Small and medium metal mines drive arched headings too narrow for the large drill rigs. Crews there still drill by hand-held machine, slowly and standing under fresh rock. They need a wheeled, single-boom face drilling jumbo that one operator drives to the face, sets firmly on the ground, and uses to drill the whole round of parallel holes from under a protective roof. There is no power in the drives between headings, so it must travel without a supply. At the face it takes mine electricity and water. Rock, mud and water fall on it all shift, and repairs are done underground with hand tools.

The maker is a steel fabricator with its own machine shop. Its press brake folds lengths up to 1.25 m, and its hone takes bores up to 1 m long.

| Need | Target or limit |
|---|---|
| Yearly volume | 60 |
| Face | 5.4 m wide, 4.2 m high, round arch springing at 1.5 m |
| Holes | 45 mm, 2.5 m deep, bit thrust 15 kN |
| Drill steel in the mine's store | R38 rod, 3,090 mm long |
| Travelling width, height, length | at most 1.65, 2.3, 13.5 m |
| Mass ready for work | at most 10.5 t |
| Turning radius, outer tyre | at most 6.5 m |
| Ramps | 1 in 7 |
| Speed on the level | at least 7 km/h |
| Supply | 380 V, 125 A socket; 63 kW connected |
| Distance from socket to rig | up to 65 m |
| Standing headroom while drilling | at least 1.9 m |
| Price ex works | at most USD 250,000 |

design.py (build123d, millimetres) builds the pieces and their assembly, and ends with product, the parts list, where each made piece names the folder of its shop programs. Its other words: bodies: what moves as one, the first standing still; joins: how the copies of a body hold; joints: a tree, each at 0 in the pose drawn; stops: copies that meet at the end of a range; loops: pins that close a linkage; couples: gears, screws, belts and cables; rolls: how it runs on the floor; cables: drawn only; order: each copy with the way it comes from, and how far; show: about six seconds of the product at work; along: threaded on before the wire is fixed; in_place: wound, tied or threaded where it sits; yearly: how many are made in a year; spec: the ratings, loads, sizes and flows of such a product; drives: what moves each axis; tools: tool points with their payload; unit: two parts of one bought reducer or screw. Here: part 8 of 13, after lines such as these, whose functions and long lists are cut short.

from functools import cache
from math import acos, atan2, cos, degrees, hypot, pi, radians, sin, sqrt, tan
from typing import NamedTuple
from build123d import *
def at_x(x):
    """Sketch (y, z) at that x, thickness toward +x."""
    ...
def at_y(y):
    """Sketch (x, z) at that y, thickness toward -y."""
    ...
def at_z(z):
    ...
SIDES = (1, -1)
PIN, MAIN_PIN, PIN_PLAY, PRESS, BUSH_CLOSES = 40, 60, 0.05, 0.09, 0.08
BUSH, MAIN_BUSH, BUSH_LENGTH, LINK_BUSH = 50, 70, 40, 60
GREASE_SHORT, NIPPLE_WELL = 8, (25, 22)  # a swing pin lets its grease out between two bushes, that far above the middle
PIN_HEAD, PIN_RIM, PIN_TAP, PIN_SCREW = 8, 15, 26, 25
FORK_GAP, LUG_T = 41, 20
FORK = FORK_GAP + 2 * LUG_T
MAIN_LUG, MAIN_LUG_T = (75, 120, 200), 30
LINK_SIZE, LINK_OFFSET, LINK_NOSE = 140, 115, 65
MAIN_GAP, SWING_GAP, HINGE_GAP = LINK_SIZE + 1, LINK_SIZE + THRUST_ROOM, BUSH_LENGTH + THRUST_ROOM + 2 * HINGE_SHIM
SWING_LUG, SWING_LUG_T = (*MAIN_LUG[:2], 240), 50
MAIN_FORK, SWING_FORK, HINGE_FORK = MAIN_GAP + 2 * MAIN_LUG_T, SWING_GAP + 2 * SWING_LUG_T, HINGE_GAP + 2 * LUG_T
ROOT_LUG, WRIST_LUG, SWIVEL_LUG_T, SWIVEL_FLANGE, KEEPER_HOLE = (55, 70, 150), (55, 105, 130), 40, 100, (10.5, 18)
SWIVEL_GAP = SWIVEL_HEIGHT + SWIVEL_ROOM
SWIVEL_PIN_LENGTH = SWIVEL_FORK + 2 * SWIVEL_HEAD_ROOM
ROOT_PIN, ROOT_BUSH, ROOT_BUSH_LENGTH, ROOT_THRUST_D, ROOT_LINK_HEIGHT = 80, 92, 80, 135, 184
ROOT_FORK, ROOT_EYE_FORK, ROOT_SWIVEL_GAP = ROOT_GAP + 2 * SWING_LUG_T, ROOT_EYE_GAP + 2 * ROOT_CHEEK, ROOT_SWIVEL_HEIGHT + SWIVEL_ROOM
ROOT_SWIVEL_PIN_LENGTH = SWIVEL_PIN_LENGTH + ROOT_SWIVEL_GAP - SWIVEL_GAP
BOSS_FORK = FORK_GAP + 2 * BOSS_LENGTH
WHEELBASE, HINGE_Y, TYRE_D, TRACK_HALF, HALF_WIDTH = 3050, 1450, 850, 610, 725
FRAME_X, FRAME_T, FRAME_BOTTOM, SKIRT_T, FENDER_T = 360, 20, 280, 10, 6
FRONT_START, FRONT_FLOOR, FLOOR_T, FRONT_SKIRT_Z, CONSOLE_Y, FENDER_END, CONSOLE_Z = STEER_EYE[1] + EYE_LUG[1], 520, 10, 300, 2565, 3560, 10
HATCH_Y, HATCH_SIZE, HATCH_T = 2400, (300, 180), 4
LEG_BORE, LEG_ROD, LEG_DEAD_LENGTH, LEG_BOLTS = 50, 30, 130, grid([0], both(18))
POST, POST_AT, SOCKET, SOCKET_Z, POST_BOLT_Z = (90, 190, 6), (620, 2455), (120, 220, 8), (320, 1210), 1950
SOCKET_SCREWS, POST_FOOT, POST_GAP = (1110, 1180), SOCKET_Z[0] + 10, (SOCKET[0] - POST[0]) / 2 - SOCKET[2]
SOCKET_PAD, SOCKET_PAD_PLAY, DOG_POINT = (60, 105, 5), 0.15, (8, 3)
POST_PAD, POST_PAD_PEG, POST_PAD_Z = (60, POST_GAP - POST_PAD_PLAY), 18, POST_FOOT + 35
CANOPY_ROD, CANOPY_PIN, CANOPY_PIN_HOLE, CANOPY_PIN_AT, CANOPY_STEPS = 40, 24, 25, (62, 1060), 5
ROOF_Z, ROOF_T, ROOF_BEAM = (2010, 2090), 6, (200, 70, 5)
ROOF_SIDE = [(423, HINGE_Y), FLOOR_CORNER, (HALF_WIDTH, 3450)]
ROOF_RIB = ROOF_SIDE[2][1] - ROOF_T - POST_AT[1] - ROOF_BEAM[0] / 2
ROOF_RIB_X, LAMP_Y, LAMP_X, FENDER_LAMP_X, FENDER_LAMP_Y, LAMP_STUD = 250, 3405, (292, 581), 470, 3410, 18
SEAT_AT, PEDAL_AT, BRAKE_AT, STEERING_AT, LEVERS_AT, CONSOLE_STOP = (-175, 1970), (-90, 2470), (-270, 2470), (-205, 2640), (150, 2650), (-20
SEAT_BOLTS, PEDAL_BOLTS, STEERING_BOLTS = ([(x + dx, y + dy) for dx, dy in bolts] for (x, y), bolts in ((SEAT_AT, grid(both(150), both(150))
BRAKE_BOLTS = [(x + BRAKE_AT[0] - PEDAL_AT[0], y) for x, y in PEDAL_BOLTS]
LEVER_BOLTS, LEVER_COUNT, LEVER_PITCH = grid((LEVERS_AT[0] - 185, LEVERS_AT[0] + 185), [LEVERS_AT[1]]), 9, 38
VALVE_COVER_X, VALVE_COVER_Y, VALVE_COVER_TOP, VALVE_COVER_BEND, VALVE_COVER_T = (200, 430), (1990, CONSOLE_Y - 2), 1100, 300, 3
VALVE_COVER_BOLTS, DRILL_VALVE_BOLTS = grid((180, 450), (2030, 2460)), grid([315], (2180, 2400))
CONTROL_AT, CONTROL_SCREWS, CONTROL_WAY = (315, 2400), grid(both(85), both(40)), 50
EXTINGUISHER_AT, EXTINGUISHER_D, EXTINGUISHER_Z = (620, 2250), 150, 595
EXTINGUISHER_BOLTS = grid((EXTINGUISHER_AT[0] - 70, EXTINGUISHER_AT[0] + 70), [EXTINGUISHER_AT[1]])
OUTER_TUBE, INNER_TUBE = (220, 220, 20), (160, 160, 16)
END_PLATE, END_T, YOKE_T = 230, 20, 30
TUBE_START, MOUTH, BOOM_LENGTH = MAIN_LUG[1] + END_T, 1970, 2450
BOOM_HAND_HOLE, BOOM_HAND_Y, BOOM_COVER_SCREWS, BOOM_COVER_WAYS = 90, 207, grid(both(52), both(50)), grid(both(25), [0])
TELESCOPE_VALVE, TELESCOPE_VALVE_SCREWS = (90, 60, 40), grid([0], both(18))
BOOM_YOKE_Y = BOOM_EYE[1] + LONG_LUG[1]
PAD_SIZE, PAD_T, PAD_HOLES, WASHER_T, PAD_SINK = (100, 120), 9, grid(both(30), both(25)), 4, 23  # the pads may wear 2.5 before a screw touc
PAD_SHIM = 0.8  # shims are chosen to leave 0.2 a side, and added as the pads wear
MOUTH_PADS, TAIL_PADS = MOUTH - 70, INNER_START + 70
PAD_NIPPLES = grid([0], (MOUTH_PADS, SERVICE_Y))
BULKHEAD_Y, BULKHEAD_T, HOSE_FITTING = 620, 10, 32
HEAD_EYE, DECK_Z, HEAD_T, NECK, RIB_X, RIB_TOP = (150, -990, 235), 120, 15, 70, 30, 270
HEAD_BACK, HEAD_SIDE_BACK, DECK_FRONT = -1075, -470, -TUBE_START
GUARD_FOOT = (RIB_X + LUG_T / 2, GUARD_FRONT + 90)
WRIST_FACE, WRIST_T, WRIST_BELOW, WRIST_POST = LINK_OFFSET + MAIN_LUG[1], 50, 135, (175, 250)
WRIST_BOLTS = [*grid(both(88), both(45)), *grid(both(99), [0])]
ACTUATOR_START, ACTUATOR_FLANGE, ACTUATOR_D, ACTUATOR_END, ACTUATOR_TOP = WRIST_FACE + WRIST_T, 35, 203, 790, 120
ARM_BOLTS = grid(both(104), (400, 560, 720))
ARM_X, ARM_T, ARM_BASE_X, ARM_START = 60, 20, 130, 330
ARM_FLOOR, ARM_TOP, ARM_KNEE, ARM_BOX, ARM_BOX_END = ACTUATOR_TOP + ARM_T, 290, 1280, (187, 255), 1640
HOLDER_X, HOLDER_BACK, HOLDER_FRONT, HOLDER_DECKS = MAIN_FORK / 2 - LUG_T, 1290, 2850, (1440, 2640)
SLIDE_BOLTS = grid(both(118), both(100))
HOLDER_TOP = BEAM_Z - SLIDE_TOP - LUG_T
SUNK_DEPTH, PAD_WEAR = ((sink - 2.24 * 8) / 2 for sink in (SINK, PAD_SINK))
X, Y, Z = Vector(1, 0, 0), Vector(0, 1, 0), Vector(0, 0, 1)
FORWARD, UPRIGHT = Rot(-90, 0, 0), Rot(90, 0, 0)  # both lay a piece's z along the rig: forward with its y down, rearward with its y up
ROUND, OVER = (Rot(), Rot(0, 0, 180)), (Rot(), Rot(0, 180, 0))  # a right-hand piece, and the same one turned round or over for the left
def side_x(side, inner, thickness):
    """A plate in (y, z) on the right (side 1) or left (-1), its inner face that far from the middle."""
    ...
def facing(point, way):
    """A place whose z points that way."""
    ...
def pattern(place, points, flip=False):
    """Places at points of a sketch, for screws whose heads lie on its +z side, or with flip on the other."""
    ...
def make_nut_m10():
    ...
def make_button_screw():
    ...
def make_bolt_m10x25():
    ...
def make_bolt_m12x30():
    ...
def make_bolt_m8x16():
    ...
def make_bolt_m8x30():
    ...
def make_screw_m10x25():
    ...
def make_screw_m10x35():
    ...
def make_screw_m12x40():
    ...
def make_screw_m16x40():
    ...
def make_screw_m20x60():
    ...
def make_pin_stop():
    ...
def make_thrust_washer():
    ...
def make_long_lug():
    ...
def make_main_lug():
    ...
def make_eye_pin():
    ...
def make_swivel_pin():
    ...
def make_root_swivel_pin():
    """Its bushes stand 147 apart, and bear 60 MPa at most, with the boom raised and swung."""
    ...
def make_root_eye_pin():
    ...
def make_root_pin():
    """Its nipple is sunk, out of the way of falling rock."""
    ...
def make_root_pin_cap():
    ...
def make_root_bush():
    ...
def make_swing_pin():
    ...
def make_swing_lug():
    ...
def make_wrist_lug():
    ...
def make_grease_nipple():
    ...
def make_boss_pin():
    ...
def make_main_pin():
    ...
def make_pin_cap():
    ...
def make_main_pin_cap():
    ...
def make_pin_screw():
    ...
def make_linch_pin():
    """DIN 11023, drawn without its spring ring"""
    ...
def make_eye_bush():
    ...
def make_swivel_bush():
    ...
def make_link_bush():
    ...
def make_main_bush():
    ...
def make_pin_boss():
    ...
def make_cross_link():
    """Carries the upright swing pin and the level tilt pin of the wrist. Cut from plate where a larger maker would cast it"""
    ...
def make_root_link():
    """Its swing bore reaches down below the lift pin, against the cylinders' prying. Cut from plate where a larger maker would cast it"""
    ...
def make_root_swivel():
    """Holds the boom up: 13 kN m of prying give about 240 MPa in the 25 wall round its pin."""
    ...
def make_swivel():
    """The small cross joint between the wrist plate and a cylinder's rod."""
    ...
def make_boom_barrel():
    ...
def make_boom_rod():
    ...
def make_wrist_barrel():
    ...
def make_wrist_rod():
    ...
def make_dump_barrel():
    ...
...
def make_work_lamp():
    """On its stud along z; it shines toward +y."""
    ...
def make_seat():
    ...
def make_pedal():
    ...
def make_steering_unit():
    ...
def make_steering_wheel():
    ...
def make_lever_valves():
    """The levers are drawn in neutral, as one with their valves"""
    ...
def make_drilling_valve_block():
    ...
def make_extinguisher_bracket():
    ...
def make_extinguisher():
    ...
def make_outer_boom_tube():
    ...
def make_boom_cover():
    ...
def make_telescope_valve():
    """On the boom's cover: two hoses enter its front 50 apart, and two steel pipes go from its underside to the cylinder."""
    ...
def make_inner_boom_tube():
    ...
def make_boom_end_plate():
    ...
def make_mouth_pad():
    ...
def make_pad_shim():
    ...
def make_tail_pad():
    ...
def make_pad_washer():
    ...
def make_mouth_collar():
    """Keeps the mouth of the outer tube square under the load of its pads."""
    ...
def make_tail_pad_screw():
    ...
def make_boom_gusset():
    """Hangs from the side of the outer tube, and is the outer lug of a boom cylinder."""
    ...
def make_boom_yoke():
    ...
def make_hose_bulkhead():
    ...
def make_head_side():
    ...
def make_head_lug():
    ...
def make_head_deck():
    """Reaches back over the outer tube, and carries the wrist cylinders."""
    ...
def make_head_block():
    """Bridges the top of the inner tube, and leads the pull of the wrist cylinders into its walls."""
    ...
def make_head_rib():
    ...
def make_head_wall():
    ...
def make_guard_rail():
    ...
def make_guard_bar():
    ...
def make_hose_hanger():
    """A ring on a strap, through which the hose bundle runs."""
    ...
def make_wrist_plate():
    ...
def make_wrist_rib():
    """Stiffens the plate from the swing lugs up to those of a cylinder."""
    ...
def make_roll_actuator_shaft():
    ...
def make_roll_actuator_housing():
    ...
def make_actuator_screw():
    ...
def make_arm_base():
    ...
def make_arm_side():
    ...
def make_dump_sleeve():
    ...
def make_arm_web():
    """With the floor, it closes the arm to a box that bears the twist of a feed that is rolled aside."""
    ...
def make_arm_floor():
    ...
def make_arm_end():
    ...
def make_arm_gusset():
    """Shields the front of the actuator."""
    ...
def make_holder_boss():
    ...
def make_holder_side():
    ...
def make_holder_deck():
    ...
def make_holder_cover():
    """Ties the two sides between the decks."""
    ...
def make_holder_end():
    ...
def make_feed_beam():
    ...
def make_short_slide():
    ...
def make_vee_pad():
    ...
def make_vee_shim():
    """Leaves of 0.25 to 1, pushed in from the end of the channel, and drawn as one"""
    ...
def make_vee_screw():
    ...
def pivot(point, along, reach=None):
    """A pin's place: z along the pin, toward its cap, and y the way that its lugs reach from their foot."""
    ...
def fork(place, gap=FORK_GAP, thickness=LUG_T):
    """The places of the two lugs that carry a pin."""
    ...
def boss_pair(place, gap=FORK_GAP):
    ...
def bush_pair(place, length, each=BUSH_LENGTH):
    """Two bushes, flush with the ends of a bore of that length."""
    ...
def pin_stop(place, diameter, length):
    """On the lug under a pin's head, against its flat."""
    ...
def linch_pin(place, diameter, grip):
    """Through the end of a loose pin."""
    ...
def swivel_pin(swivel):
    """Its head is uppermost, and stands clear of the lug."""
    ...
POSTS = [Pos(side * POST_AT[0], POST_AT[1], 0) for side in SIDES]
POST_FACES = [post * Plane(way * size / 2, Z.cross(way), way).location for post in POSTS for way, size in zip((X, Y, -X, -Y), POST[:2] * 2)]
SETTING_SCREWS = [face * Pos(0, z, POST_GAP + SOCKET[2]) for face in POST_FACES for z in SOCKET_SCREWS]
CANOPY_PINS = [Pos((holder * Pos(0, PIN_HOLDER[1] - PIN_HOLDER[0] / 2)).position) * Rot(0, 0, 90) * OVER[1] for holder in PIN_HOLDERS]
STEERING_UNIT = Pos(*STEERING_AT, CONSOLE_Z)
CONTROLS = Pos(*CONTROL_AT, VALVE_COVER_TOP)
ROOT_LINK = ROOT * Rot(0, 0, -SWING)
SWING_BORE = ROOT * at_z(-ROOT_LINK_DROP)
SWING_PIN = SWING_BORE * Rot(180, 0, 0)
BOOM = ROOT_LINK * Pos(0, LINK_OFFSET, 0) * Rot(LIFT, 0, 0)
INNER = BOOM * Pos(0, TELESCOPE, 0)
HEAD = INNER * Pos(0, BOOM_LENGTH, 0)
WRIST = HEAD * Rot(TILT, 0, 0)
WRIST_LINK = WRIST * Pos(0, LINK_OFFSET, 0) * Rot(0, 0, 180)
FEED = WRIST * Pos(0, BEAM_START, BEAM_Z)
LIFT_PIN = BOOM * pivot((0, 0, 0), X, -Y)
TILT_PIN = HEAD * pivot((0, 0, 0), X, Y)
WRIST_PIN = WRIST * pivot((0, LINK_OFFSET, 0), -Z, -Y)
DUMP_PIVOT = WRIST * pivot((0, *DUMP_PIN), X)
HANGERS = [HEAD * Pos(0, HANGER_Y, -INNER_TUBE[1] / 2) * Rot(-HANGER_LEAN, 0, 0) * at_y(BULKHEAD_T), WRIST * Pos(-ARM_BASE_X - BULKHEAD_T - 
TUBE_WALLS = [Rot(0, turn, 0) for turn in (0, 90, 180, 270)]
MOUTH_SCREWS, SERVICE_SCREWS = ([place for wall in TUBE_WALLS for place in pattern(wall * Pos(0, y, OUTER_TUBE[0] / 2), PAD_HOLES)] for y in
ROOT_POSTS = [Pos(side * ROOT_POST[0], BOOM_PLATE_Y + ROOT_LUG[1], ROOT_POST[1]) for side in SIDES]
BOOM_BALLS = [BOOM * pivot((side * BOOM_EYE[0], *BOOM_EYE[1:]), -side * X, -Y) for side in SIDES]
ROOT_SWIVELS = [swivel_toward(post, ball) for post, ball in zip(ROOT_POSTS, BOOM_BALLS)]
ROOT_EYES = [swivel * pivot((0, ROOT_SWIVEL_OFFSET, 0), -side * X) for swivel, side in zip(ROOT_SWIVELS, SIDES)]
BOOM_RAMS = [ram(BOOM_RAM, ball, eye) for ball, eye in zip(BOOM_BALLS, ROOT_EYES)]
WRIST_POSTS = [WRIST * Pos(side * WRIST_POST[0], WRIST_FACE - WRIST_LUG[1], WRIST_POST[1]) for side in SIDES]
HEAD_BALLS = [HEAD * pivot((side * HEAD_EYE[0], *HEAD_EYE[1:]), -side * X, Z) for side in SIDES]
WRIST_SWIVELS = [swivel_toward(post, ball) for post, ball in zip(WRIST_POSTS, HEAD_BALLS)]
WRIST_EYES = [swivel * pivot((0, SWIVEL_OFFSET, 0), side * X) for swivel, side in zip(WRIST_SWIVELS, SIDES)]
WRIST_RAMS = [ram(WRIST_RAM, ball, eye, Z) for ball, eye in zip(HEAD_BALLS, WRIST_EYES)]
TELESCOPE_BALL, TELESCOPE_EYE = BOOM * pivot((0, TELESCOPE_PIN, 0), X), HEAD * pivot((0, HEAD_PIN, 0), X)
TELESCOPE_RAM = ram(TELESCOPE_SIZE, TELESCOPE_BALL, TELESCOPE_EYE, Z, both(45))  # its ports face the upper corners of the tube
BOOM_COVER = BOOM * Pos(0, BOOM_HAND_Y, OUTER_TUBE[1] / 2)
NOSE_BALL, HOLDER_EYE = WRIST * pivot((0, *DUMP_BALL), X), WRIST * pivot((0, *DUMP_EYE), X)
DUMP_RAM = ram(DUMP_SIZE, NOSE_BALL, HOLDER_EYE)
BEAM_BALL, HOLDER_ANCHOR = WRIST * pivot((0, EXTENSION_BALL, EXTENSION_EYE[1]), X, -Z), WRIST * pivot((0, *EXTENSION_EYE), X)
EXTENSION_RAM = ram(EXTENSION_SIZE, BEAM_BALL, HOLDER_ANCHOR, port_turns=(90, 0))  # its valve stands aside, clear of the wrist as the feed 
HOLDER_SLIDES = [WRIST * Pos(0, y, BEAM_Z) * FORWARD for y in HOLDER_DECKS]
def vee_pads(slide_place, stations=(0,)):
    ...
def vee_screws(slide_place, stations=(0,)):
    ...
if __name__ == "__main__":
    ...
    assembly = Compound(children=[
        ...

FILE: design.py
        *[place * make_button_screw() for place in pattern(CONTROLS * at_z(-VALVE_COVER_T), CONTROL_SCREWS, True)],  # Button screw
        make_drilling_valve_block(),  # Drilling valve block-1
        *[place * make_bolt_m12x30() for place in pattern(at_z(FRONT_FLOOR), DRILL_VALVE_BOLTS, True)],  # Bolt M12x30
        Pos(*SEAT_AT, FRONT_FLOOR) * make_seat(),  # Seat-1
        Pos(*PEDAL_AT, FRONT_FLOOR) * make_pedal(),  # Pedal-1
        Pos(*BRAKE_AT, FRONT_FLOOR) * make_pedal(),  # Pedal-2
        Pos(*EXTINGUISHER_AT, FRONT_FLOOR) * make_extinguisher_bracket(),  # Extinguisher bracket-1
        *[place * make_bolt_m10x25() for place in pattern(at_z(FRONT_FLOOR + 15), [*SEAT_BOLTS, *VALVE_COVER_BOLTS, *EXTINGUISHER_BOLTS, *PEDAL_BOLTS, *BRAKE_BOLTS])],  # Bolt M10x25
        Pos(*EXTINGUISHER_AT, EXTINGUISHER_Z) * make_extinguisher(),  # Extinguisher-1
        Pos(*LEVERS_AT, CONSOLE_Z) * Rot(0, 0, 90) * make_lever_valves(),  # Lever valves-1
        STEERING_UNIT * make_steering_unit(),  # Steering unit-1
        STEERING_UNIT * make_steering_wheel(),  # Steering wheel-1
        *[place * make_foot_bolt() for place in pattern(at_z(CONSOLE_Z + 15), LEVER_BOLTS + STEERING_BOLTS)],  # Foot bolt
        *[place * make_nut_m10() for place in pattern(at_z(CONSOLE_Z - FENDER_T), LEVER_BOLTS + STEERING_BOLTS, True)],  # Nut M10
        Pos(*CONSOLE_STOP, CONSOLE_Z) * make_stop_button(),  # Stop button-2
        *[Pos(side * FENDER_LAMP_X, FENDER_LAMP_Y, CONSOLE_Z) * make_work_lamp() for side in SIDES],  # Work lamp
        *[Pos(side * FENDER_LAMP_X, FENDER_LAMP_Y, CONSOLE_Z - FENDER_T) * OVER[1] * make_nut_m10() for side in SIDES],  # Nut M10
        # Canopy
        POSTS[0] * at_z(SOCKET_Z[0]) * make_canopy_cylinder(),  # Canopy cylinder-1
        POSTS[0] * at_z(POST_BOLT_Z) * make_canopy_cylinder_rod(),  # Canopy cylinder rod-1
        POSTS[1] * at_z(SOCKET_Z[0]) * make_canopy_cylinder(),  # Canopy cylinder-2
        POSTS[1] * at_z(POST_BOLT_Z) * make_canopy_cylinder_rod(),  # Canopy cylinder rod-2
        *[place * make_foot_bolt() for post in POSTS for place in pattern(post * at_z(SOCKET_Z[0] - FLOOR_T), LEG_BOLTS, True)],  # Foot bolt
        at_z(ROOF_Z[1] - ROOF_T) * make_roof(),  # Roof-1
        *[at_z((sum(ROOF_Z) - ROOF_T) / 2) * turn * make_roof_side() for turn in OVER],  # Roof side
        at_y(HINGE_Y + ROOF_T) * make_roof_back(),  # Roof back-1
        at_y(ROOF_SIDE[2][1]) * make_roof_front(),  # Roof front-1
        Pos(0, POST_AT[1], ROOF_Z[1] - ROOF_T - ROOF_BEAM[1] / 2) * at_x(0) * make_roof_beam(),  # Roof beam-1
        *[side_x(side, ROOF_RIB_X, ROOF_T) * Pos(POST_AT[1] + way * (ROOF_BEAM[0] + ROOF_RIB) / 2, 0) * make_roof_rib() for side in SIDES for way in SIDES],  # Roof rib
        at_z(ROOF_Z[0] - ROOF_T) * make_lamp_bar(),  # Lamp bar-1
        *[place * make_canopy_post() for place in POSTS],  # Canopy post
        *[Pos(side * x, LAMP_Y, ROOF_Z[0] - ROOF_T) * OVER[1] * make_work_lamp() for x in LAMP_X for side in SIDES],  # Work lamp
        *[Pos(side * x, LAMP_Y, ROOF_Z[0]) * make_nut_m10() for x in LAMP_X for side in SIDES],  # Nut M10
        *[post * facing((side * POST[0] / 2, 0, POST_BOLT_Z), side * X) * make_canopy_bolt() for post, side in zip(POSTS, SIDES)],  # Canopy bolt
        *[post * facing((-side * POST[0] / 2, 0, POST_BOLT_Z), -side * X) * make_canopy_nut() for post, side in zip(POSTS, SIDES)],  # Canopy nut
        *[face * Pos(0, POST_PAD_Z) * make_post_pad() for face in POST_FACES],  # Post pad
        *[face * Pos(0, sum(SOCKET_SCREWS) / 2, SOCKET_PAD_PLAY) * make_socket_pad() for face in POST_FACES],  # Socket pad
        *[place * make_guide_screw() for place in SETTING_SCREWS],  # Guide screw
        *[place * make_canopy_nut() for place in SETTING_SCREWS],  # Canopy nut
        *[place * make_canopy_pin() for place in CANOPY_PINS],  # Canopy pin
        *[linch_pin(place, CANOPY_PIN, SOCKET[0]) * make_linch_pin() for place in CANOPY_PINS],  # Linch pin
        # Root link
        ROOT_LINK * make_root_link(),  # Root link-1
        *[place * OVER[1] * make_root_bush() for place in boss_pair(SWING_BORE, ROOT_LINK_HEIGHT)],  # Root bush
        *[ROOT_LINK * place * make_link_bush() for place in bush_pair(pivot((0, LINK_OFFSET, 0), X), LINK_SIZE, LINK_BUSH)],  # Link bush
        SWING_PIN * make_root_pin(),  # Root pin-1
        pin_stop(SWING_PIN, ROOT_PIN, ROOT_FORK) * make_pin_stop(),  # Pin stop-7
        SWING_PIN * at_z(NIPPLE_WELL[1] - ROOT_FORK / 2 - PIN_HEAD) * OVER[1] * make_grease_nipple(),  # Grease nipple-7
        SWING_PIN * at_z(ROOT_FORK / 2) * make_root_pin_cap(),  # Root pin cap-1
        SWING_PIN * at_z(ROOT_FORK / 2 + PIN_HEAD) * make_pin_screw(),  # Pin screw-9
        # Outer and inner boom
        BOOM * FORWARD * make_outer_boom_tube(),  # Outer boom tube-1
        *[place * make_pin_boss() for place in boss_pair(TELESCOPE_BALL)],  # Pin boss
        BOOM * at_y(TUBE_START) * make_boom_end_plate(),  # Boom end plate-1
        *[place * make_main_lug() for place in fork(LIFT_PIN, MAIN_GAP, MAIN_LUG_T)],  # Main lug
        *[BOOM * side_x(side, OUTER_TUBE[0] / 2, LUG_T) * make_boom_gusset() for side in SIDES],  # Boom gusset
        BOOM * at_y(BOOM_YOKE_Y + YOKE_T) * make_boom_yoke(),  # Boom yoke-1
        *[fork(ball)[0] * make_long_lug() for ball in BOOM_BALLS],  # Long lug
        BOOM * at_y(BULKHEAD_Y) * make_hose_bulkhead(),  # Hose bulkhead-1
        BOOM * at_y(MOUTH) * make_mouth_collar(),  # Mouth collar-1
        # Telescope cylinder
        TELESCOPE_RAM.barrel * make_telescope_barrel(),  # Telescope barrel-1
        TELESCOPE_RAM.cap * make_barrel_cap_80(),  # Barrel cap 80-3
        TELESCOPE_RAM.ball_eye * make_ball_eye(),  # Ball eye-3
        TELESCOPE_RAM.head * make_head_ring_80(),  # Head ring 80-3
        TELESCOPE_RAM.ball_eye * make_eye_bearing_ring(),  # Eye bearing ring-3
        TELESCOPE_BALL * make_eye_bearing_ball(),  # Eye bearing ball-3
        TELESCOPE_RAM.rod * make_telescope_rod(),  # Telescope rod-1
        TELESCOPE_RAM.rod_eye * make_rod_eye(),  # Rod eye-3
        TELESCOPE_RAM.rod_eye * make_eye_bush(),  # Eye bush-3
        TELESCOPE_RAM.head * make_steady_gland(),  # Steady gland-1
        TELESCOPE_RAM.head * make_gland_ring_80(),  # Gland ring 80-3
        TELESCOPE_RAM.head * make_rod_seal_80(),  # Rod seal 80-3
        TELESCOPE_RAM.head * make_wiper_80(),  # Wiper 80-3
        TELESCOPE_RAM.piston * make_piston_o_ring(),  # Piston O-ring-3
        TELESCOPE_RAM.piston * make_piston_80(),  # Piston 80-3
        TELESCOPE_RAM.piston * make_piston_seal_80(),  # Piston seal 80-3
        TELESCOPE_RAM.piston * Rot(180, 0, 0) * make_screw_m20x60(),  # Screw M20x60-7
        TELESCOPE_BALL * make_boss_pin(),  # Boss pin-1
        pin_stop(TELESCOPE_BALL, PIN, BOSS_FORK) * make_pin_stop(),  # Pin stop-8
        TELESCOPE_BALL * at_z(-BOSS_FORK / 2 - PIN_HEAD) * OVER[1] * make_grease_nipple(),  # Grease nipple-8
        TELESCOPE_BALL * at_z(BOSS_FORK / 2) * make_pin_cap(),  # Pin cap-7
        TELESCOPE_BALL * at_z(BOSS_FORK / 2 + PIN_HEAD) * make_pin_screw(),  # Pin screw-10
        INNER * FORWARD * make_inner_boom_tube(),  # Inner boom tube-1
        *[HEAD * side_x(side, INNER_TUBE[0] / 2, HEAD_T) * make_head_side() for side in SIDES],  # Head side
        *[place * make_pin_boss() for place in boss_pair(TELESCOPE_EYE)],  # Pin boss
        HEAD * at_y(-MAIN_LUG[1]) * make_boom_end_plate(),  # Boom end plate-2
        *[place * make_main_lug() for place in fork(TILT_PIN, MAIN_GAP, MAIN_LUG_T)],  # Main lug
        HEAD * at_z(INNER_TUBE[1] / 2) * make_head_block(),  # Head block-1
        HEAD * at_z(DECK_Z) * make_head_deck(),  # Head deck-1
        *[HEAD * side_x(side, RIB_X, LUG_T) * make_head_rib() for side in SIDES],  # Head rib
        *[place * make_head_lug() for ball in HEAD_BALLS for place in fork(ball)],  # Head lug
        HEAD * at_y(HEAD_BACK + LUG_T / 2) * make_head_wall(),  # Head wall-1
        HEAD * make_guard_rail(),  # Guard rail-1
        *[HEAD * Pos(side * GUARD_FOOT[0], 0, 0) * make_guard_bar() for side in SIDES],  # Guard bar
        HANGERS[0] * make_hose_hanger(),  # Hose hanger-1
        *[INNER * wall * Pos(0, TAIL_PADS, INNER_TUBE[0] / 2) * make_pad_shim() for wall in TUBE_WALLS],  # Pad shim
        *[INNER * wall * Pos(0, TAIL_PADS, INNER_TUBE[0] / 2 + PAD_SHIM) * make_tail_pad() for wall in TUBE_WALLS],  # Tail pad
        *[INNER * place * make_tail_pad_screw() for wall in TUBE_WALLS for place in pattern(wall * Pos(0, TAIL_PADS, INNER_TUBE[0] / 2 + PAD_SHIM + PAD_T - PAD_WEAR), PAD_HOLES)],  # Tail pad screw
        *[BOOM * wall * Pos(0, MOUTH_PADS, OUTER_TUBE[0] / 2 - OUTER_TUBE[2] - PAD_SHIM) * make_pad_shim() for wall in TUBE_WALLS],  # Pad shim
        *[BOOM * wall * Pos(0, MOUTH_PADS, OUTER_TUBE[0] / 2 - OUTER_TUBE[2] - PAD_SHIM - PAD_T) * make_mouth_pad() for wall in TUBE_WALLS],  # Mouth pad
        *[BOOM * place * make_pad_washer() for place in MOUTH_SCREWS],  # Pad washer
        *[BOOM * place * at_z(WASHER_T) * make_bolt_m8x30() for place in MOUTH_SCREWS],  # Bolt M8x30

        *[BOOM * place * make_grease_nipple() for wall in TUBE_WALLS for place in pattern(wall * at_z(OUTER_TUBE[0] / 2), PAD_NIPPLES)],  # Grease nipple
        BOOM_COVER * make_boom_cover(),  # Boom cover-1
        BOOM_COVER * at_z(HATCH_T) * make_telescope_valve(),  # Telescope valve-1
        *[place * make_bolt_m8x16() for place in pattern(BOOM_COVER * at_z(HATCH_T), BOOM_COVER_SCREWS)],  # Bolt M8x16
        *[BOOM * place * make_bolt_m8x16() for place in SERVICE_SCREWS],  # Bolt M8x16
        *[place * make_bolt_m8x16() for place in pattern(BOOM_COVER, TELESCOPE_VALVE_SCREWS, True)],  # Bolt M8x16
        TELESCOPE_EYE * make_boss_pin(),  # Boss pin-2
        pin_stop(TELESCOPE_EYE, PIN, BOSS_FORK) * make_pin_stop(),  # Pin stop-9
        TELESCOPE_EYE * at_z(-BOSS_FORK / 2 - PIN_HEAD) * OVER[1] * make_grease_nipple(),  # Grease nipple-17
        TELESCOPE_EYE * at_z(BOSS_FORK / 2) * make_pin_cap(),  # Pin cap-8
        TELESCOPE_EYE * at_z(BOSS_FORK / 2 + PIN_HEAD) * make_pin_screw(),  # Pin screw-11
        # Right boom cylinder
        BOOM_RAMS[0].barrel * make_boom_barrel(),  # Boom barrel-1
        BOOM_RAMS[0].cap * make_barrel_cap_100(),  # Barrel cap 100-5
        BOOM_RAMS[0].ball_eye * make_ball_eye(),  # Ball eye-4
        BOOM_RAMS[0].head * make_head_ring_100(),  # Head ring 100-5
        BOOM_RAMS[0].ball_eye * make_eye_bearing_ring(),  # Eye bearing ring-4
        BOOM_BALLS[0] * make_eye_bearing_ball(),  # Eye bearing ball-4
        BOOM_RAMS[0].rod * make_boom_rod(),  # Boom rod-1
        BOOM_RAMS[0].rod_eye * make_boom_rod_eye(),  # Boom rod eye-1
        BOOM_RAMS[0].rod_eye * make_link_bush(),  # Link bush-3
        BOOM_RAMS[0].head * make_gland_100(),  # Gland 100-5
        BOOM_RAMS[0].head * make_gland_ring_100(),  # Gland ring 100-5
        BOOM_RAMS[0].head * make_rod_seal_100(),  # Rod seal 100-5
        BOOM_RAMS[0].head * make_wiper_100(),  # Wiper 100-5
        BOOM_RAMS[0].piston * make_piston_o_ring_100(),  # Piston O-ring 100-5
        BOOM_RAMS[0].piston * make_piston_100(),  # Piston 100-5
        BOOM_RAMS[0].piston * make_piston_seal_100(),  # Piston seal 100-5
        BOOM_RAMS[0].piston * Rot(180, 0, 0) * make_screw_m20x60(),  # Screw M20x60-8
        BOOM_RAMS[0].cap_port * make_holding_valve(),  # Holding valve-5
        BOOM_BALLS[0] * make_eye_pin(),  # Eye pin-5
        pin_stop(BOOM_BALLS[0], PIN, FORK) * make_pin_stop(),  # Pin stop-10
        BOOM_BALLS[0] * at_z(-FORK / 2 - PIN_HEAD) * OVER[1] * make_grease_nipple(),  # Grease nipple-18
        BOOM_BALLS[0] * at_z(FORK / 2) * make_pin_cap(),  # Pin cap-9
        BOOM_BALLS[0] * at_z(FORK / 2 + PIN_HEAD) * make_pin_screw(),  # Pin screw-12
        ROOT_SWIVELS[0] * make_root_swivel(),  # Root swivel-1
        *[place * make_swivel_bush() for place in boss_pair(ROOT_POSTS[0], ROOT_SWIVEL_GAP)],  # Swivel bush
        ROOT_EYES[0] * make_root_eye_pin(),  # Root eye pin-1
        pin_stop(ROOT_EYES[0], MAIN_PIN, ROOT_EYE_FORK) * make_pin_stop(),  # Pin stop-11
        ROOT_EYES[0] * at_z(-ROOT_EYE_FORK / 2 - PIN_HEAD) * OVER[1] * make_grease_nipple(),  # Grease nipple-19
        ROOT_EYES[0] * at_z(ROOT_EYE_FORK / 2) * make_main_pin_cap(),  # Main pin cap-7
        ROOT_EYES[0] * at_z(ROOT_EYE_FORK / 2 + PIN_HEAD) * make_pin_screw(),  # Pin screw-13
        # Left boom cylinder
        BOOM_RAMS[1].barrel * make_boom_barrel(),  # Boom barrel-2
        BOOM_RAMS[1].cap * make_barrel_cap_100(),  # Barrel cap 100-6
        BOOM_RAMS[1].ball_eye * make_ball_eye(),  # Ball eye-5
        BOOM_RAMS[1].head * make_head_ring_100(),  # Head ring 100-6
        BOOM_RAMS[1].ball_eye * make_eye_bearing_ring(),  # Eye bearing ring-5
        BOOM_BALLS[1] * make_eye_bearing_ball(),  # Eye bearing ball-5
        BOOM_RAMS[1].rod * make_boom_rod(),  # Boom rod-2
        BOOM_RAMS[1].rod_eye * make_boom_rod_eye(),  # Boom rod eye-2
        BOOM_RAMS[1].rod_eye * make_link_bush(),  # Link bush-4
        BOOM_RAMS[1].head * make_gland_100(),  # Gland 100-6
        BOOM_RAMS[1].head * make_gland_ring_100(),  # Gland ring 100-6
        BOOM_RAMS[1].head * make_rod_seal_100(),  # Rod seal 100-6
        BOOM_RAMS[1].head * make_wiper_100(),  # Wiper 100-6
        BOOM_RAMS[1].piston * make_piston_o_ring_100(),  # Piston O-ring 100-6
        BOOM_RAMS[1].piston * make_piston_100(),  # Piston 100-6
        BOOM_RAMS[1].piston * make_piston_seal_100(),  # Piston seal 100-6
        BOOM_RAMS[1].piston * Rot(180, 0, 0) * make_screw_m20x60(),  # Screw M20x60-9
        BOOM_RAMS[1].cap_port * make_holding_valve(),  # Holding valve-6
        BOOM_BALLS[1] * make_eye_pin(),  # Eye pin-6
        pin_stop(BOOM_BALLS[1], PIN, FORK) * make_pin_stop(),  # Pin stop-12
        BOOM_BALLS[1] * at_z(-FORK / 2 - PIN_HEAD) * OVER[1] * make_grease_nipple(),  # Grease nipple-20
        BOOM_BALLS[1] * at_z(FORK / 2) * make_pin_cap(),  # Pin cap-10
        BOOM_BALLS[1] * at_z(FORK / 2 + PIN_HEAD) * make_pin_screw(),  # Pin screw-14
        ROOT_SWIVELS[1] * make_root_swivel(),  # Root swivel-2
        *[place * make_swivel_bush() for place in boss_pair(ROOT_POSTS[1], ROOT_SWIVEL_GAP)],  # Swivel bush
        ROOT_EYES[1] * make_root_eye_pin(),  # Root eye pin-2
        pin_stop(ROOT_EYES[1], MAIN_PIN, ROOT_EYE_FORK) * make_pin_stop(),  # Pin stop-13
        ROOT_EYES[1] * at_z(-ROOT_EYE_FORK / 2 - PIN_HEAD) * OVER[1] * make_grease_nipple(),  # Grease nipple-21
        ROOT_EYES[1] * at_z(ROOT_EYE_FORK / 2) * make_main_pin_cap(),  # Main pin cap-8
        ROOT_EYES[1] * at_z(ROOT_EYE_FORK / 2 + PIN_HEAD) * make_pin_screw(),  # Pin screw-15
        LIFT_PIN * make_main_pin(),  # Main pin-1
        pin_stop(LIFT_PIN, MAIN_PIN, MAIN_FORK) * make_pin_stop(),  # Pin stop-14
        LIFT_PIN * at_z(-MAIN_FORK / 2 - PIN_HEAD) * OVER[1] * make_grease_nipple(),  # Grease nipple-22
        LIFT_PIN * at_z(MAIN_FORK / 2) * make_main_pin_cap(),  # Main pin cap-3
        LIFT_PIN * at_z(MAIN_FORK / 2 + PIN_HEAD) * make_pin_screw(),  # Pin screw-16
        swivel_pin(ROOT_SWIVELS[0]) * make_root_swivel_pin(),  # Root swivel pin-1
        swivel_pin(ROOT_SWIVELS[0]) * at_z(ROOT_SWIVEL_PIN_LENGTH / 2 - 12) * make_set_screw(),  # Set screw-2
        swivel_pin(ROOT_SWIVELS[0]) * at_z(-ROOT_SWIVEL_PIN_LENGTH / 2 - PIN_HEAD) * OVER[1] * make_grease_nipple(),  # Grease nipple-23
        ROOT_SWIVELS[0] * at_x(ROOT_EYE_FORK / 2) * make_screw_m10x35(),  # Screw M10x35-5
        swivel_pin(ROOT_SWIVELS[1]) * make_root_swivel_pin(),  # Root swivel pin-2
        swivel_pin(ROOT_SWIVELS[1]) * at_z(ROOT_SWIVEL_PIN_LENGTH / 2 - 12) * make_set_screw(),  # Set screw-3
        swivel_pin(ROOT_SWIVELS[1]) * at_z(-ROOT_SWIVEL_PIN_LENGTH / 2 - PIN_HEAD) * OVER[1] * make_grease_nipple(),  # Grease nipple-24
        ROOT_SWIVELS[1] * at_x(ROOT_EYE_FORK / 2) * make_screw_m10x35(),  # Screw M10x35-6
        # Right wrist cylinder
        WRIST_RAMS[0].barrel * make_wrist_barrel(),  # Wrist barrel-1
        WRIST_RAMS[0].cap * make_barrel_cap_100(),  # Barrel cap 100-7
        WRIST_RAMS[0].ball_eye * make_ball_eye(),  # Ball eye-6
        WRIST_RAMS[0].head * make_head_ring_100(),  # Head ring 100-7
        WRIST_RAMS[0].ball_eye * make_eye_bearing_ring(),  # Eye bearing ring-6
        HEAD_BALLS[0] * make_eye_bearing_ball(),  # Eye bearing ball-6
        WRIST_RAMS[0].rod * make_wrist_rod(),  # Wrist rod-1
        WRIST_RAMS[0].rod_eye * make_rod_eye(),  # Rod eye-4
        WRIST_RAMS[0].rod_eye * make_eye_bush(),  # Eye bush-4
        WRIST_RAMS[0].head * make_gland_100(),  # Gland 100-7
        WRIST_RAMS[0].head * make_gland_ring_100(),  # Gland ring 100-7
        WRIST_RAMS[0].head * make_rod_seal_100(),  # Rod seal 100-7
        WRIST_RAMS[0].head * make_wiper_100(),  # Wiper 100-7
        WRIST_RAMS[0].piston * make_piston_o_ring_100(),  # Piston O-ring 100-7
        WRIST_RAMS[0].piston * make_piston_100(),  # Piston 100-7
        WRIST_RAMS[0].piston * make_piston_seal_100(),  # Piston seal 100-7
        WRIST_RAMS[0].piston * Rot(180, 0, 0) * make_screw_m20x60(),  # Screw M20x60-10
        WRIST_RAMS[0].cap_port * make_holding_valve(),  # Holding valve-7
        HEAD_BALLS[0] * make_eye_pin(),  # Eye pin-7
        pin_stop(HEAD_BALLS[0], PIN, FORK) * make_pin_stop(),  # Pin stop-15
        HEAD_BALLS[0] * at_z(-FORK / 2 - PIN_HEAD) * OVER[1] * make_grease_nipple(),  # Grease nipple-25
        HEAD_BALLS[0] * at_z(FORK / 2) * make_pin_cap(),  # Pin cap-11
        HEAD_BALLS[0] * at_z(FORK / 2 + PIN_HEAD) * make_pin_screw(),  # Pin screw-17
        WRIST_SWIVELS[0] * make_swivel(),  # Swivel-1
        *[place * make_swivel_bush() for place in boss_pair(WRIST_POSTS[0], SWIVEL_GAP)],  # Swivel bush
        WRIST_EYES[0] * make_eye_pin(),  # Eye pin-8
        pin_stop(WRIST_EYES[0], PIN, FORK) * make_pin_stop(),  # Pin stop-16
        WRIST_EYES[0] * at_z(-FORK / 2 - PIN_HEAD) * OVER[1] * make_grease_nipple(),  # Grease nipple-26
        WRIST_EYES[0] * at_z(FORK / 2) * make_pin_cap(),  # Pin cap-12
        WRIST_EYES[0] * at_z(FORK / 2 + PIN_HEAD) * make_pin_screw(),  # Pin screw-18
        # Left wrist cylinder
        WRIST_RAMS[1].barrel * make_wrist_barrel(),  # Wrist barrel-2
        WRIST_RAMS[1].cap * make_barrel_cap_100(),  # Barrel cap 100-8
        WRIST_RAMS[1].ball_eye * make_ball_eye(),  # Ball eye-7
        WRIST_RAMS[1].head * make_head_ring_100(),  # Head ring 100-8
        WRIST_RAMS[1].ball_eye * make_eye_bearing_ring(),  # Eye bearing ring-7
        HEAD_BALLS[1] * make_eye_bearing_ball(),  # Eye bearing ball-7
        WRIST_RAMS[1].rod * make_wrist_rod(),  # Wrist rod-2
        WRIST_RAMS[1].rod_eye * make_rod_eye(),  # Rod eye-5
        WRIST_RAMS[1].rod_eye * make_eye_bush(),  # Eye bush-5
        WRIST_RAMS[1].head * make_gland_100(),  # Gland 100-8
        WRIST_RAMS[1].head * make_gland_ring_100(),  # Gland ring 100-8
        WRIST_RAMS[1].head * make_rod_seal_100(),  # Rod seal 100-8
        WRIST_RAMS[1].head * make_wiper_100(),  # Wiper 100-8
        WRIST_RAMS[1].piston * make_piston_o_ring_100(),  # Piston O-ring 100-8
        WRIST_RAMS[1].piston * make_piston_100(),  # Piston 100-8
        WRIST_RAMS[1].piston * make_piston_seal_100(),  # Piston seal 100-8
        WRIST_RAMS[1].piston * Rot(180, 0, 0) * make_screw_m20x60(),  # Screw M20x60-11
        WRIST_RAMS[1].cap_port * make_holding_valve(),  # Holding valve-8
        HEAD_BALLS[1] * make_eye_pin(),  # Eye pin-9
        pin_stop(HEAD_BALLS[1], PIN, FORK) * make_pin_stop(),  # Pin stop-17
        HEAD_BALLS[1] * at_z(-FORK / 2 - PIN_HEAD) * OVER[1] * make_grease_nipple(),  # Grease nipple-27
        HEAD_BALLS[1] * at_z(FORK / 2) * make_pin_cap(),  # Pin cap-13
        HEAD_BALLS[1] * at_z(FORK / 2 + PIN_HEAD) * make_pin_screw(),  # Pin screw-19
        WRIST_SWIVELS[1] * make_swivel(),  # Swivel-2
        *[place * make_swivel_bush() for place in boss_pair(WRIST_POSTS[1], SWIVEL_GAP)],  # Swivel bush
        WRIST_EYES[1] * make_eye_pin(),  # Eye pin-10
        pin_stop(WRIST_EYES[1], PIN, FORK) * make_pin_stop(),  # Pin stop-18
        WRIST_EYES[1] * at_z(-FORK / 2 - PIN_HEAD) * OVER[1] * make_grease_nipple(),  # Grease nipple-28
        WRIST_EYES[1] * at_z(FORK / 2) * make_pin_cap(),  # Pin cap-14
        WRIST_EYES[1] * at_z(FORK / 2 + PIN_HEAD) * make_pin_screw(),  # Pin screw-20
        # Wrist
        WRIST_LINK * make_cross_link(),  # Cross link-1
        *[WRIST_LINK * place * make_link_bush() for place in [*bush_pair(Pos(), LINK_SIZE, LINK_BUSH), *bush_pair(pivot((0, LINK_OFFSET, 0), X), LINK_SIZE, LINK_BUSH)]],  # Link bush
        TILT_PIN * make_main_pin(),  # Main pin-2
        pin_stop(TILT_PIN, MAIN_PIN, MAIN_FORK) * make_pin_stop(),  # Pin stop-19
        TILT_PIN * at_z(-MAIN_FORK / 2 - PIN_HEAD) * OVER[1] * make_grease_nipple(),  # Grease nipple-29
        TILT_PIN * at_z(MAIN_FORK / 2) * make_main_pin_cap(),  # Main pin cap-4
        TILT_PIN * at_z(MAIN_FORK / 2 + PIN_HEAD) * make_pin_screw(),  # Pin screw-21
        WRIST * at_y(WRIST_FACE + WRIST_T) * make_wrist_plate(),  # Wrist plate-1
        *[place * make_swing_lug() for place in fork(WRIST_PIN, SWING_GAP, SWING_LUG_T)],  # Swing lug
        *[place * make_wrist_lug() for post in WRIST_POSTS for place in fork(post * ROUND[1], SWIVEL_GAP, SWIVEL_LUG_T)],  # Wrist lug
        *[WRIST * side_x(side, SWING_LUG[2] / 2 + 2, YOKE_T) * make_wrist_rib() for side in SIDES],  # Wrist rib
        WRIST * make_roll_actuator_shaft(),  # Roll actuator shaft-1
        WRIST * make_roll_actuator_housing(),  # Roll actuator housing-1
        *[WRIST * place * make_actuator_screw() for place in pattern(at_y(WRIST_FACE), WRIST_BOLTS)],  # Actuator screw
        *[place * make_thrust_washer() for place in boss_pair(WRIST_PIN, LINK_SIZE)],  # Thrust washer
        WRIST_PIN * make_swing_pin(),  # Swing pin-1
        pin_stop(WRIST_PIN, MAIN_PIN, SWING_FORK) * make_pin_stop(),  # Pin stop-20
        WRIST_PIN * at_z(-SWING_FORK / 2 - PIN_HEAD) * OVER[1] * make_grease_nipple(),  # Grease nipple-30
        WRIST_PIN * at_z(SWING_FORK / 2) * make_main_pin_cap(),  # Main pin cap-5
        WRIST_PIN * at_z(SWING_FORK / 2 + PIN_HEAD) * make_pin_screw(),  # Pin screw-22
        swivel_pin(WRIST_SWIVELS[0]) * make_swivel_pin(),  # Swivel pin-1
        swivel_pin(WRIST_SWIVELS[0]) * at_z(SWIVEL_PIN_LENGTH / 2 - 12) * make_set_screw(),  # Set screw-4
        swivel_pin(WRIST_SWIVELS[0]) * at_z(-SWIVEL_PIN_LENGTH / 2 - PIN_HEAD) * OVER[1] * make_grease_nipple(),  # Grease nipple-31
        WRIST_SWIVELS[0] * at_x(FORK / 2) * make_screw_m10x25(),  # Screw M10x25-7
        swivel_pin(WRIST_SWIVELS[1]) * make_swivel_pin(),  # Swivel pin-2
        swivel_pin(WRIST_SWIVELS[1]) * at_z(SWIVEL_PIN_LENGTH / 2 - 12) * make_set_screw(),  # Set screw-5
        swivel_pin(WRIST_SWIVELS[1]) * at_z(-SWIVEL_PIN_LENGTH / 2 - PIN_HEAD) * OVER[1] * make_grease_nipple(),  # Grease nipple-32
        WRIST_SWIVELS[1] * at_x(FORK / 2) * make_screw_m10x25(),  # Screw M10x25-8
        # Roll arm and holder
        WRIST * at_z(ACTUATOR_TOP) * make_arm_base(),  # Arm base-1
        *[WRIST * side_x(side, ARM_X, ARM_T) * make_arm_side() for side in SIDES],  # Arm side
        WRIST * at_z(ARM_BOX[0]) * make_arm_floor(),  # Arm floor-1
        WRIST * at_z(ARM_BOX[1]) * make_arm_web(),  # Arm web-1
        WRIST * at_y(ARM_BOX_END + 12) * make_arm_end(),  # Arm end-1
        DUMP_PIVOT * make_dump_sleeve(),  # Dump sleeve-1
        *[place * make_pin_boss() for place in boss_pair(NOSE_BALL)],  # Pin boss
        *[WRIST * side_x(side, ARM_BASE_X, BULKHEAD_T) * make_arm_gusset() for side in SIDES],  # Arm gusset
        HANGERS[1] * make_hose_hanger(),  # Hose hanger-2
        *[place * make_main_bush() for place in bush_pair(DUMP_PIVOT, 2 * (ARM_X + ARM_T))],  # Main bush
        *[WRIST * place * make_screw_m16x40() for place in pattern(at_z(ARM_FLOOR), ARM_BOLTS)],  # Screw M16x40
        *[WRIST * Pos(0, y, HOLDER_TOP) * make_holder_deck() for y in HOLDER_DECKS],  # Holder deck
        *[WRIST * side_x(side, HOLDER_X, LUG_T) * make_holder_side() for side in SIDES],  # Holder side
        *[place * make_holder_boss() for place in boss_pair(DUMP_PIVOT, 2 * HOLDER_X)],  # Holder boss
        *[place * make_pin_boss() for place in [*boss_pair(HOLDER_EYE), *boss_pair(HOLDER_ANCHOR)]],  # Pin boss
        WRIST * at_z(HOLDER_TOP) * make_holder_cover(),  # Holder cover-1
        WRIST * at_y(HOLDER_FRONT - 10) * make_holder_end(),  # Holder end-1
        HOLDER_SLIDES[0] * make_short_slide(),  # Short slide-1
        *[place * make_vee_pad() for place in vee_pads(HOLDER_SLIDES[0])],  # Vee pad
        *[place * make_vee_shim() for place in vee_pads(HOLDER_SLIDES[0])],  # Vee shim
        *[place * make_vee_screw() for place in vee_screws(HOLDER_SLIDES[0])],  # Vee screw
        HOLDER_SLIDES[1] * make_short_slide(),  # Short slide-2
        *[place * make_vee_pad() for place in vee_pads(HOLDER_SLIDES[1])],  # Vee pad
        *[place * make_vee_shim() for place in vee_pads(HOLDER_SLIDES[1])],  # Vee shim
        *[place * make_vee_screw() for place in vee_screws(HOLDER_SLIDES[1])],  # Vee screw
        *[WRIST * place * make_screw_m12x40() for y in HOLDER_DECKS for place in pattern(Pos(0, y, HOLDER_TOP), SLIDE_BOLTS, True)],  # Screw M12x40
        DUMP_PIVOT * make_main_pin(),  # Main pin-3
        pin_stop(DUMP_PIVOT, MAIN_PIN, MAIN_FORK) * make_pin_stop(),  # Pin stop-21
        DUMP_PIVOT * at_z(-MAIN_FORK / 2 - PIN_HEAD) * OVER[1] * make_grease_nipple(),  # Grease nipple-33
        DUMP_PIVOT * at_z(MAIN_FORK / 2) * make_main_pin_cap(),  # Main pin cap-6
        DUMP_PIVOT * at_z(MAIN_FORK / 2 + PIN_HEAD) * make_pin_screw(),  # Pin screw-23
        # Dump cylinder
        DUMP_RAM.barrel * make_dump_barrel(),  # Dump barrel-1
        DUMP_RAM.cap * make_barrel_cap_80(),  # Barrel cap 80-4
        DUMP_RAM.ball_eye * make_ball_eye(),  # Ball eye-8
        DUMP_RAM.head * make_head_ring_80(),  # Head ring 80-4
        DUMP_RAM.ball_eye * make_eye_bearing_ring(),  # Eye bearing ring-8
        NOSE_BALL * make_eye_bearing_ball(),  # Eye bearing ball-8
        DUMP_RAM.rod * make_dump_rod(),  # Dump rod-1
        DUMP_RAM.rod_eye * make_rod_eye(),  # Rod eye-6
        DUMP_RAM.rod_eye * make_eye_bush(),  # Eye bush-6
        DUMP_RAM.head * make_gland_80(),  # Gland 80-3
        DUMP_RAM.head * make_gland_ring_80(),  # Gland ring 80-4
        DUMP_RAM.head * make_rod_seal_80(),  # Rod seal 80-4
        DUMP_RAM.head * make_wiper_80(),  # Wiper 80-4
        DUMP_RAM.piston * make_piston_o_ring(),  # Piston O-ring-4
        DUMP_RAM.piston * make_piston_80(),  # Piston 80-4
        DUMP_RAM.piston * make_piston_seal_80(),  # Piston seal 80-4
        DUMP_RAM.piston * Rot(180, 0, 0) * make_screw_m20x60(),  # Screw M20x60-12
        DUMP_RAM.cap_port * make_holding_valve(),  # Holding valve-9
        NOSE_BALL * make_boss_pin(),  # Boss pin-3
        pin_stop(NOSE_BALL, PIN, BOSS_FORK) * make_pin_stop(),  # Pin stop-22
        NOSE_BALL * at_z(-BOSS_FORK / 2 - PIN_HEAD) * OVER[1] * make_grease_nipple(),  # Grease nipple-34
        NOSE_BALL * at_z(BOSS_FORK / 2) * make_pin_cap(),  # Pin cap-15
        NOSE_BALL * at_z(BOSS_FORK / 2 + PIN_HEAD) * make_pin_screw(),  # Pin screw-24
        HOLDER_EYE * make_boss_pin(),  # Boss pin-4
        pin_stop(HOLDER_EYE, PIN, BOSS_FORK) * make_pin_stop(),  # Pin stop-23
        HOLDER_EYE * at_z(-BOSS_FORK / 2 - PIN_HEAD) * OVER[1] * make_grease_nipple(),  # Grease nipple-35
        HOLDER_EYE * at_z(BOSS_FORK / 2) * make_pin_cap(),  # Pin cap-16
        HOLDER_EYE * at_z(BOSS_FORK / 2 + PIN_HEAD) * make_pin_screw(),  # Pin screw-25
        # Extension cylinder
        EXTENSION_RAM.barrel * make_extension_barrel(),  # Extension barrel-1
        EXTENSION_RAM.cap * make_barrel_cap_80(),  # Barrel cap 80-5
        EXTENSION_RAM.ball_eye * make_ball_eye(),  # Ball eye-9
        EXTENSION_RAM.head * make_head_ring_80(),  # Head ring 80-5
        EXTENSION_RAM.ball_eye * make_eye_bearing_ring(),  # Eye bearing ring-9
        BEAM_BALL * make_eye_bearing_ball(),  # Eye bearing ball-9
        EXTENSION_RAM.rod * make_extension_rod(),  # Extension rod-1
        EXTENSION_RAM.rod_eye * make_rod_eye(),  # Rod eye-7
        EXTENSION_RAM.rod_eye * make_eye_bush(),  # Eye bush-7
        EXTENSION_RAM.head * make_gland_80(),  # Gland 80-4
        EXTENSION_RAM.head * make_gland_ring_80(),  # Gland ring 80-5
        EXTENSION_RAM.head * make_rod_seal_80(),  # Rod seal 80-5
        EXTENSION_RAM.head * make_wiper_80(),  # Wiper 80-5
        EXTENSION_RAM.piston * make_piston_o_ring(),  # Piston O-ring-5
        EXTENSION_RAM.piston * make_piston_80(),  # Piston 80-5
        EXTENSION_RAM.piston * make_piston_seal_80(),  # Piston seal 80-5
        EXTENSION_RAM.piston * Rot(180, 0, 0) * make_screw_m20x60(),  # Screw M20x60-13
        EXTENSION_RAM.cap_port * make_holding_valve(),  # Holding valve-10
        HOLDER_ANCHOR * make_boss_pin(),  # Boss pin-5
        pin_stop(HOLDER_ANCHOR, PIN, BOSS_FORK) * make_pin_stop(),  # Pin stop-24
        HOLDER_ANCHOR * at_z(-BOSS_FORK / 2 - PIN_HEAD) * OVER[1] * make_grease_nipple(),  # Grease nipple-36
        HOLDER_ANCHOR * at_z(BOSS_FORK / 2) * make_pin_cap(),  # Pin cap-17
        HOLDER_ANCHOR * at_z(BOSS_FORK / 2 + PIN_HEAD) * make_pin_screw(),  # Pin screw-26
        # Feed beam, with what slides on it
        FEED * FORWARD * make_feed_beam(),  # Feed beam-1
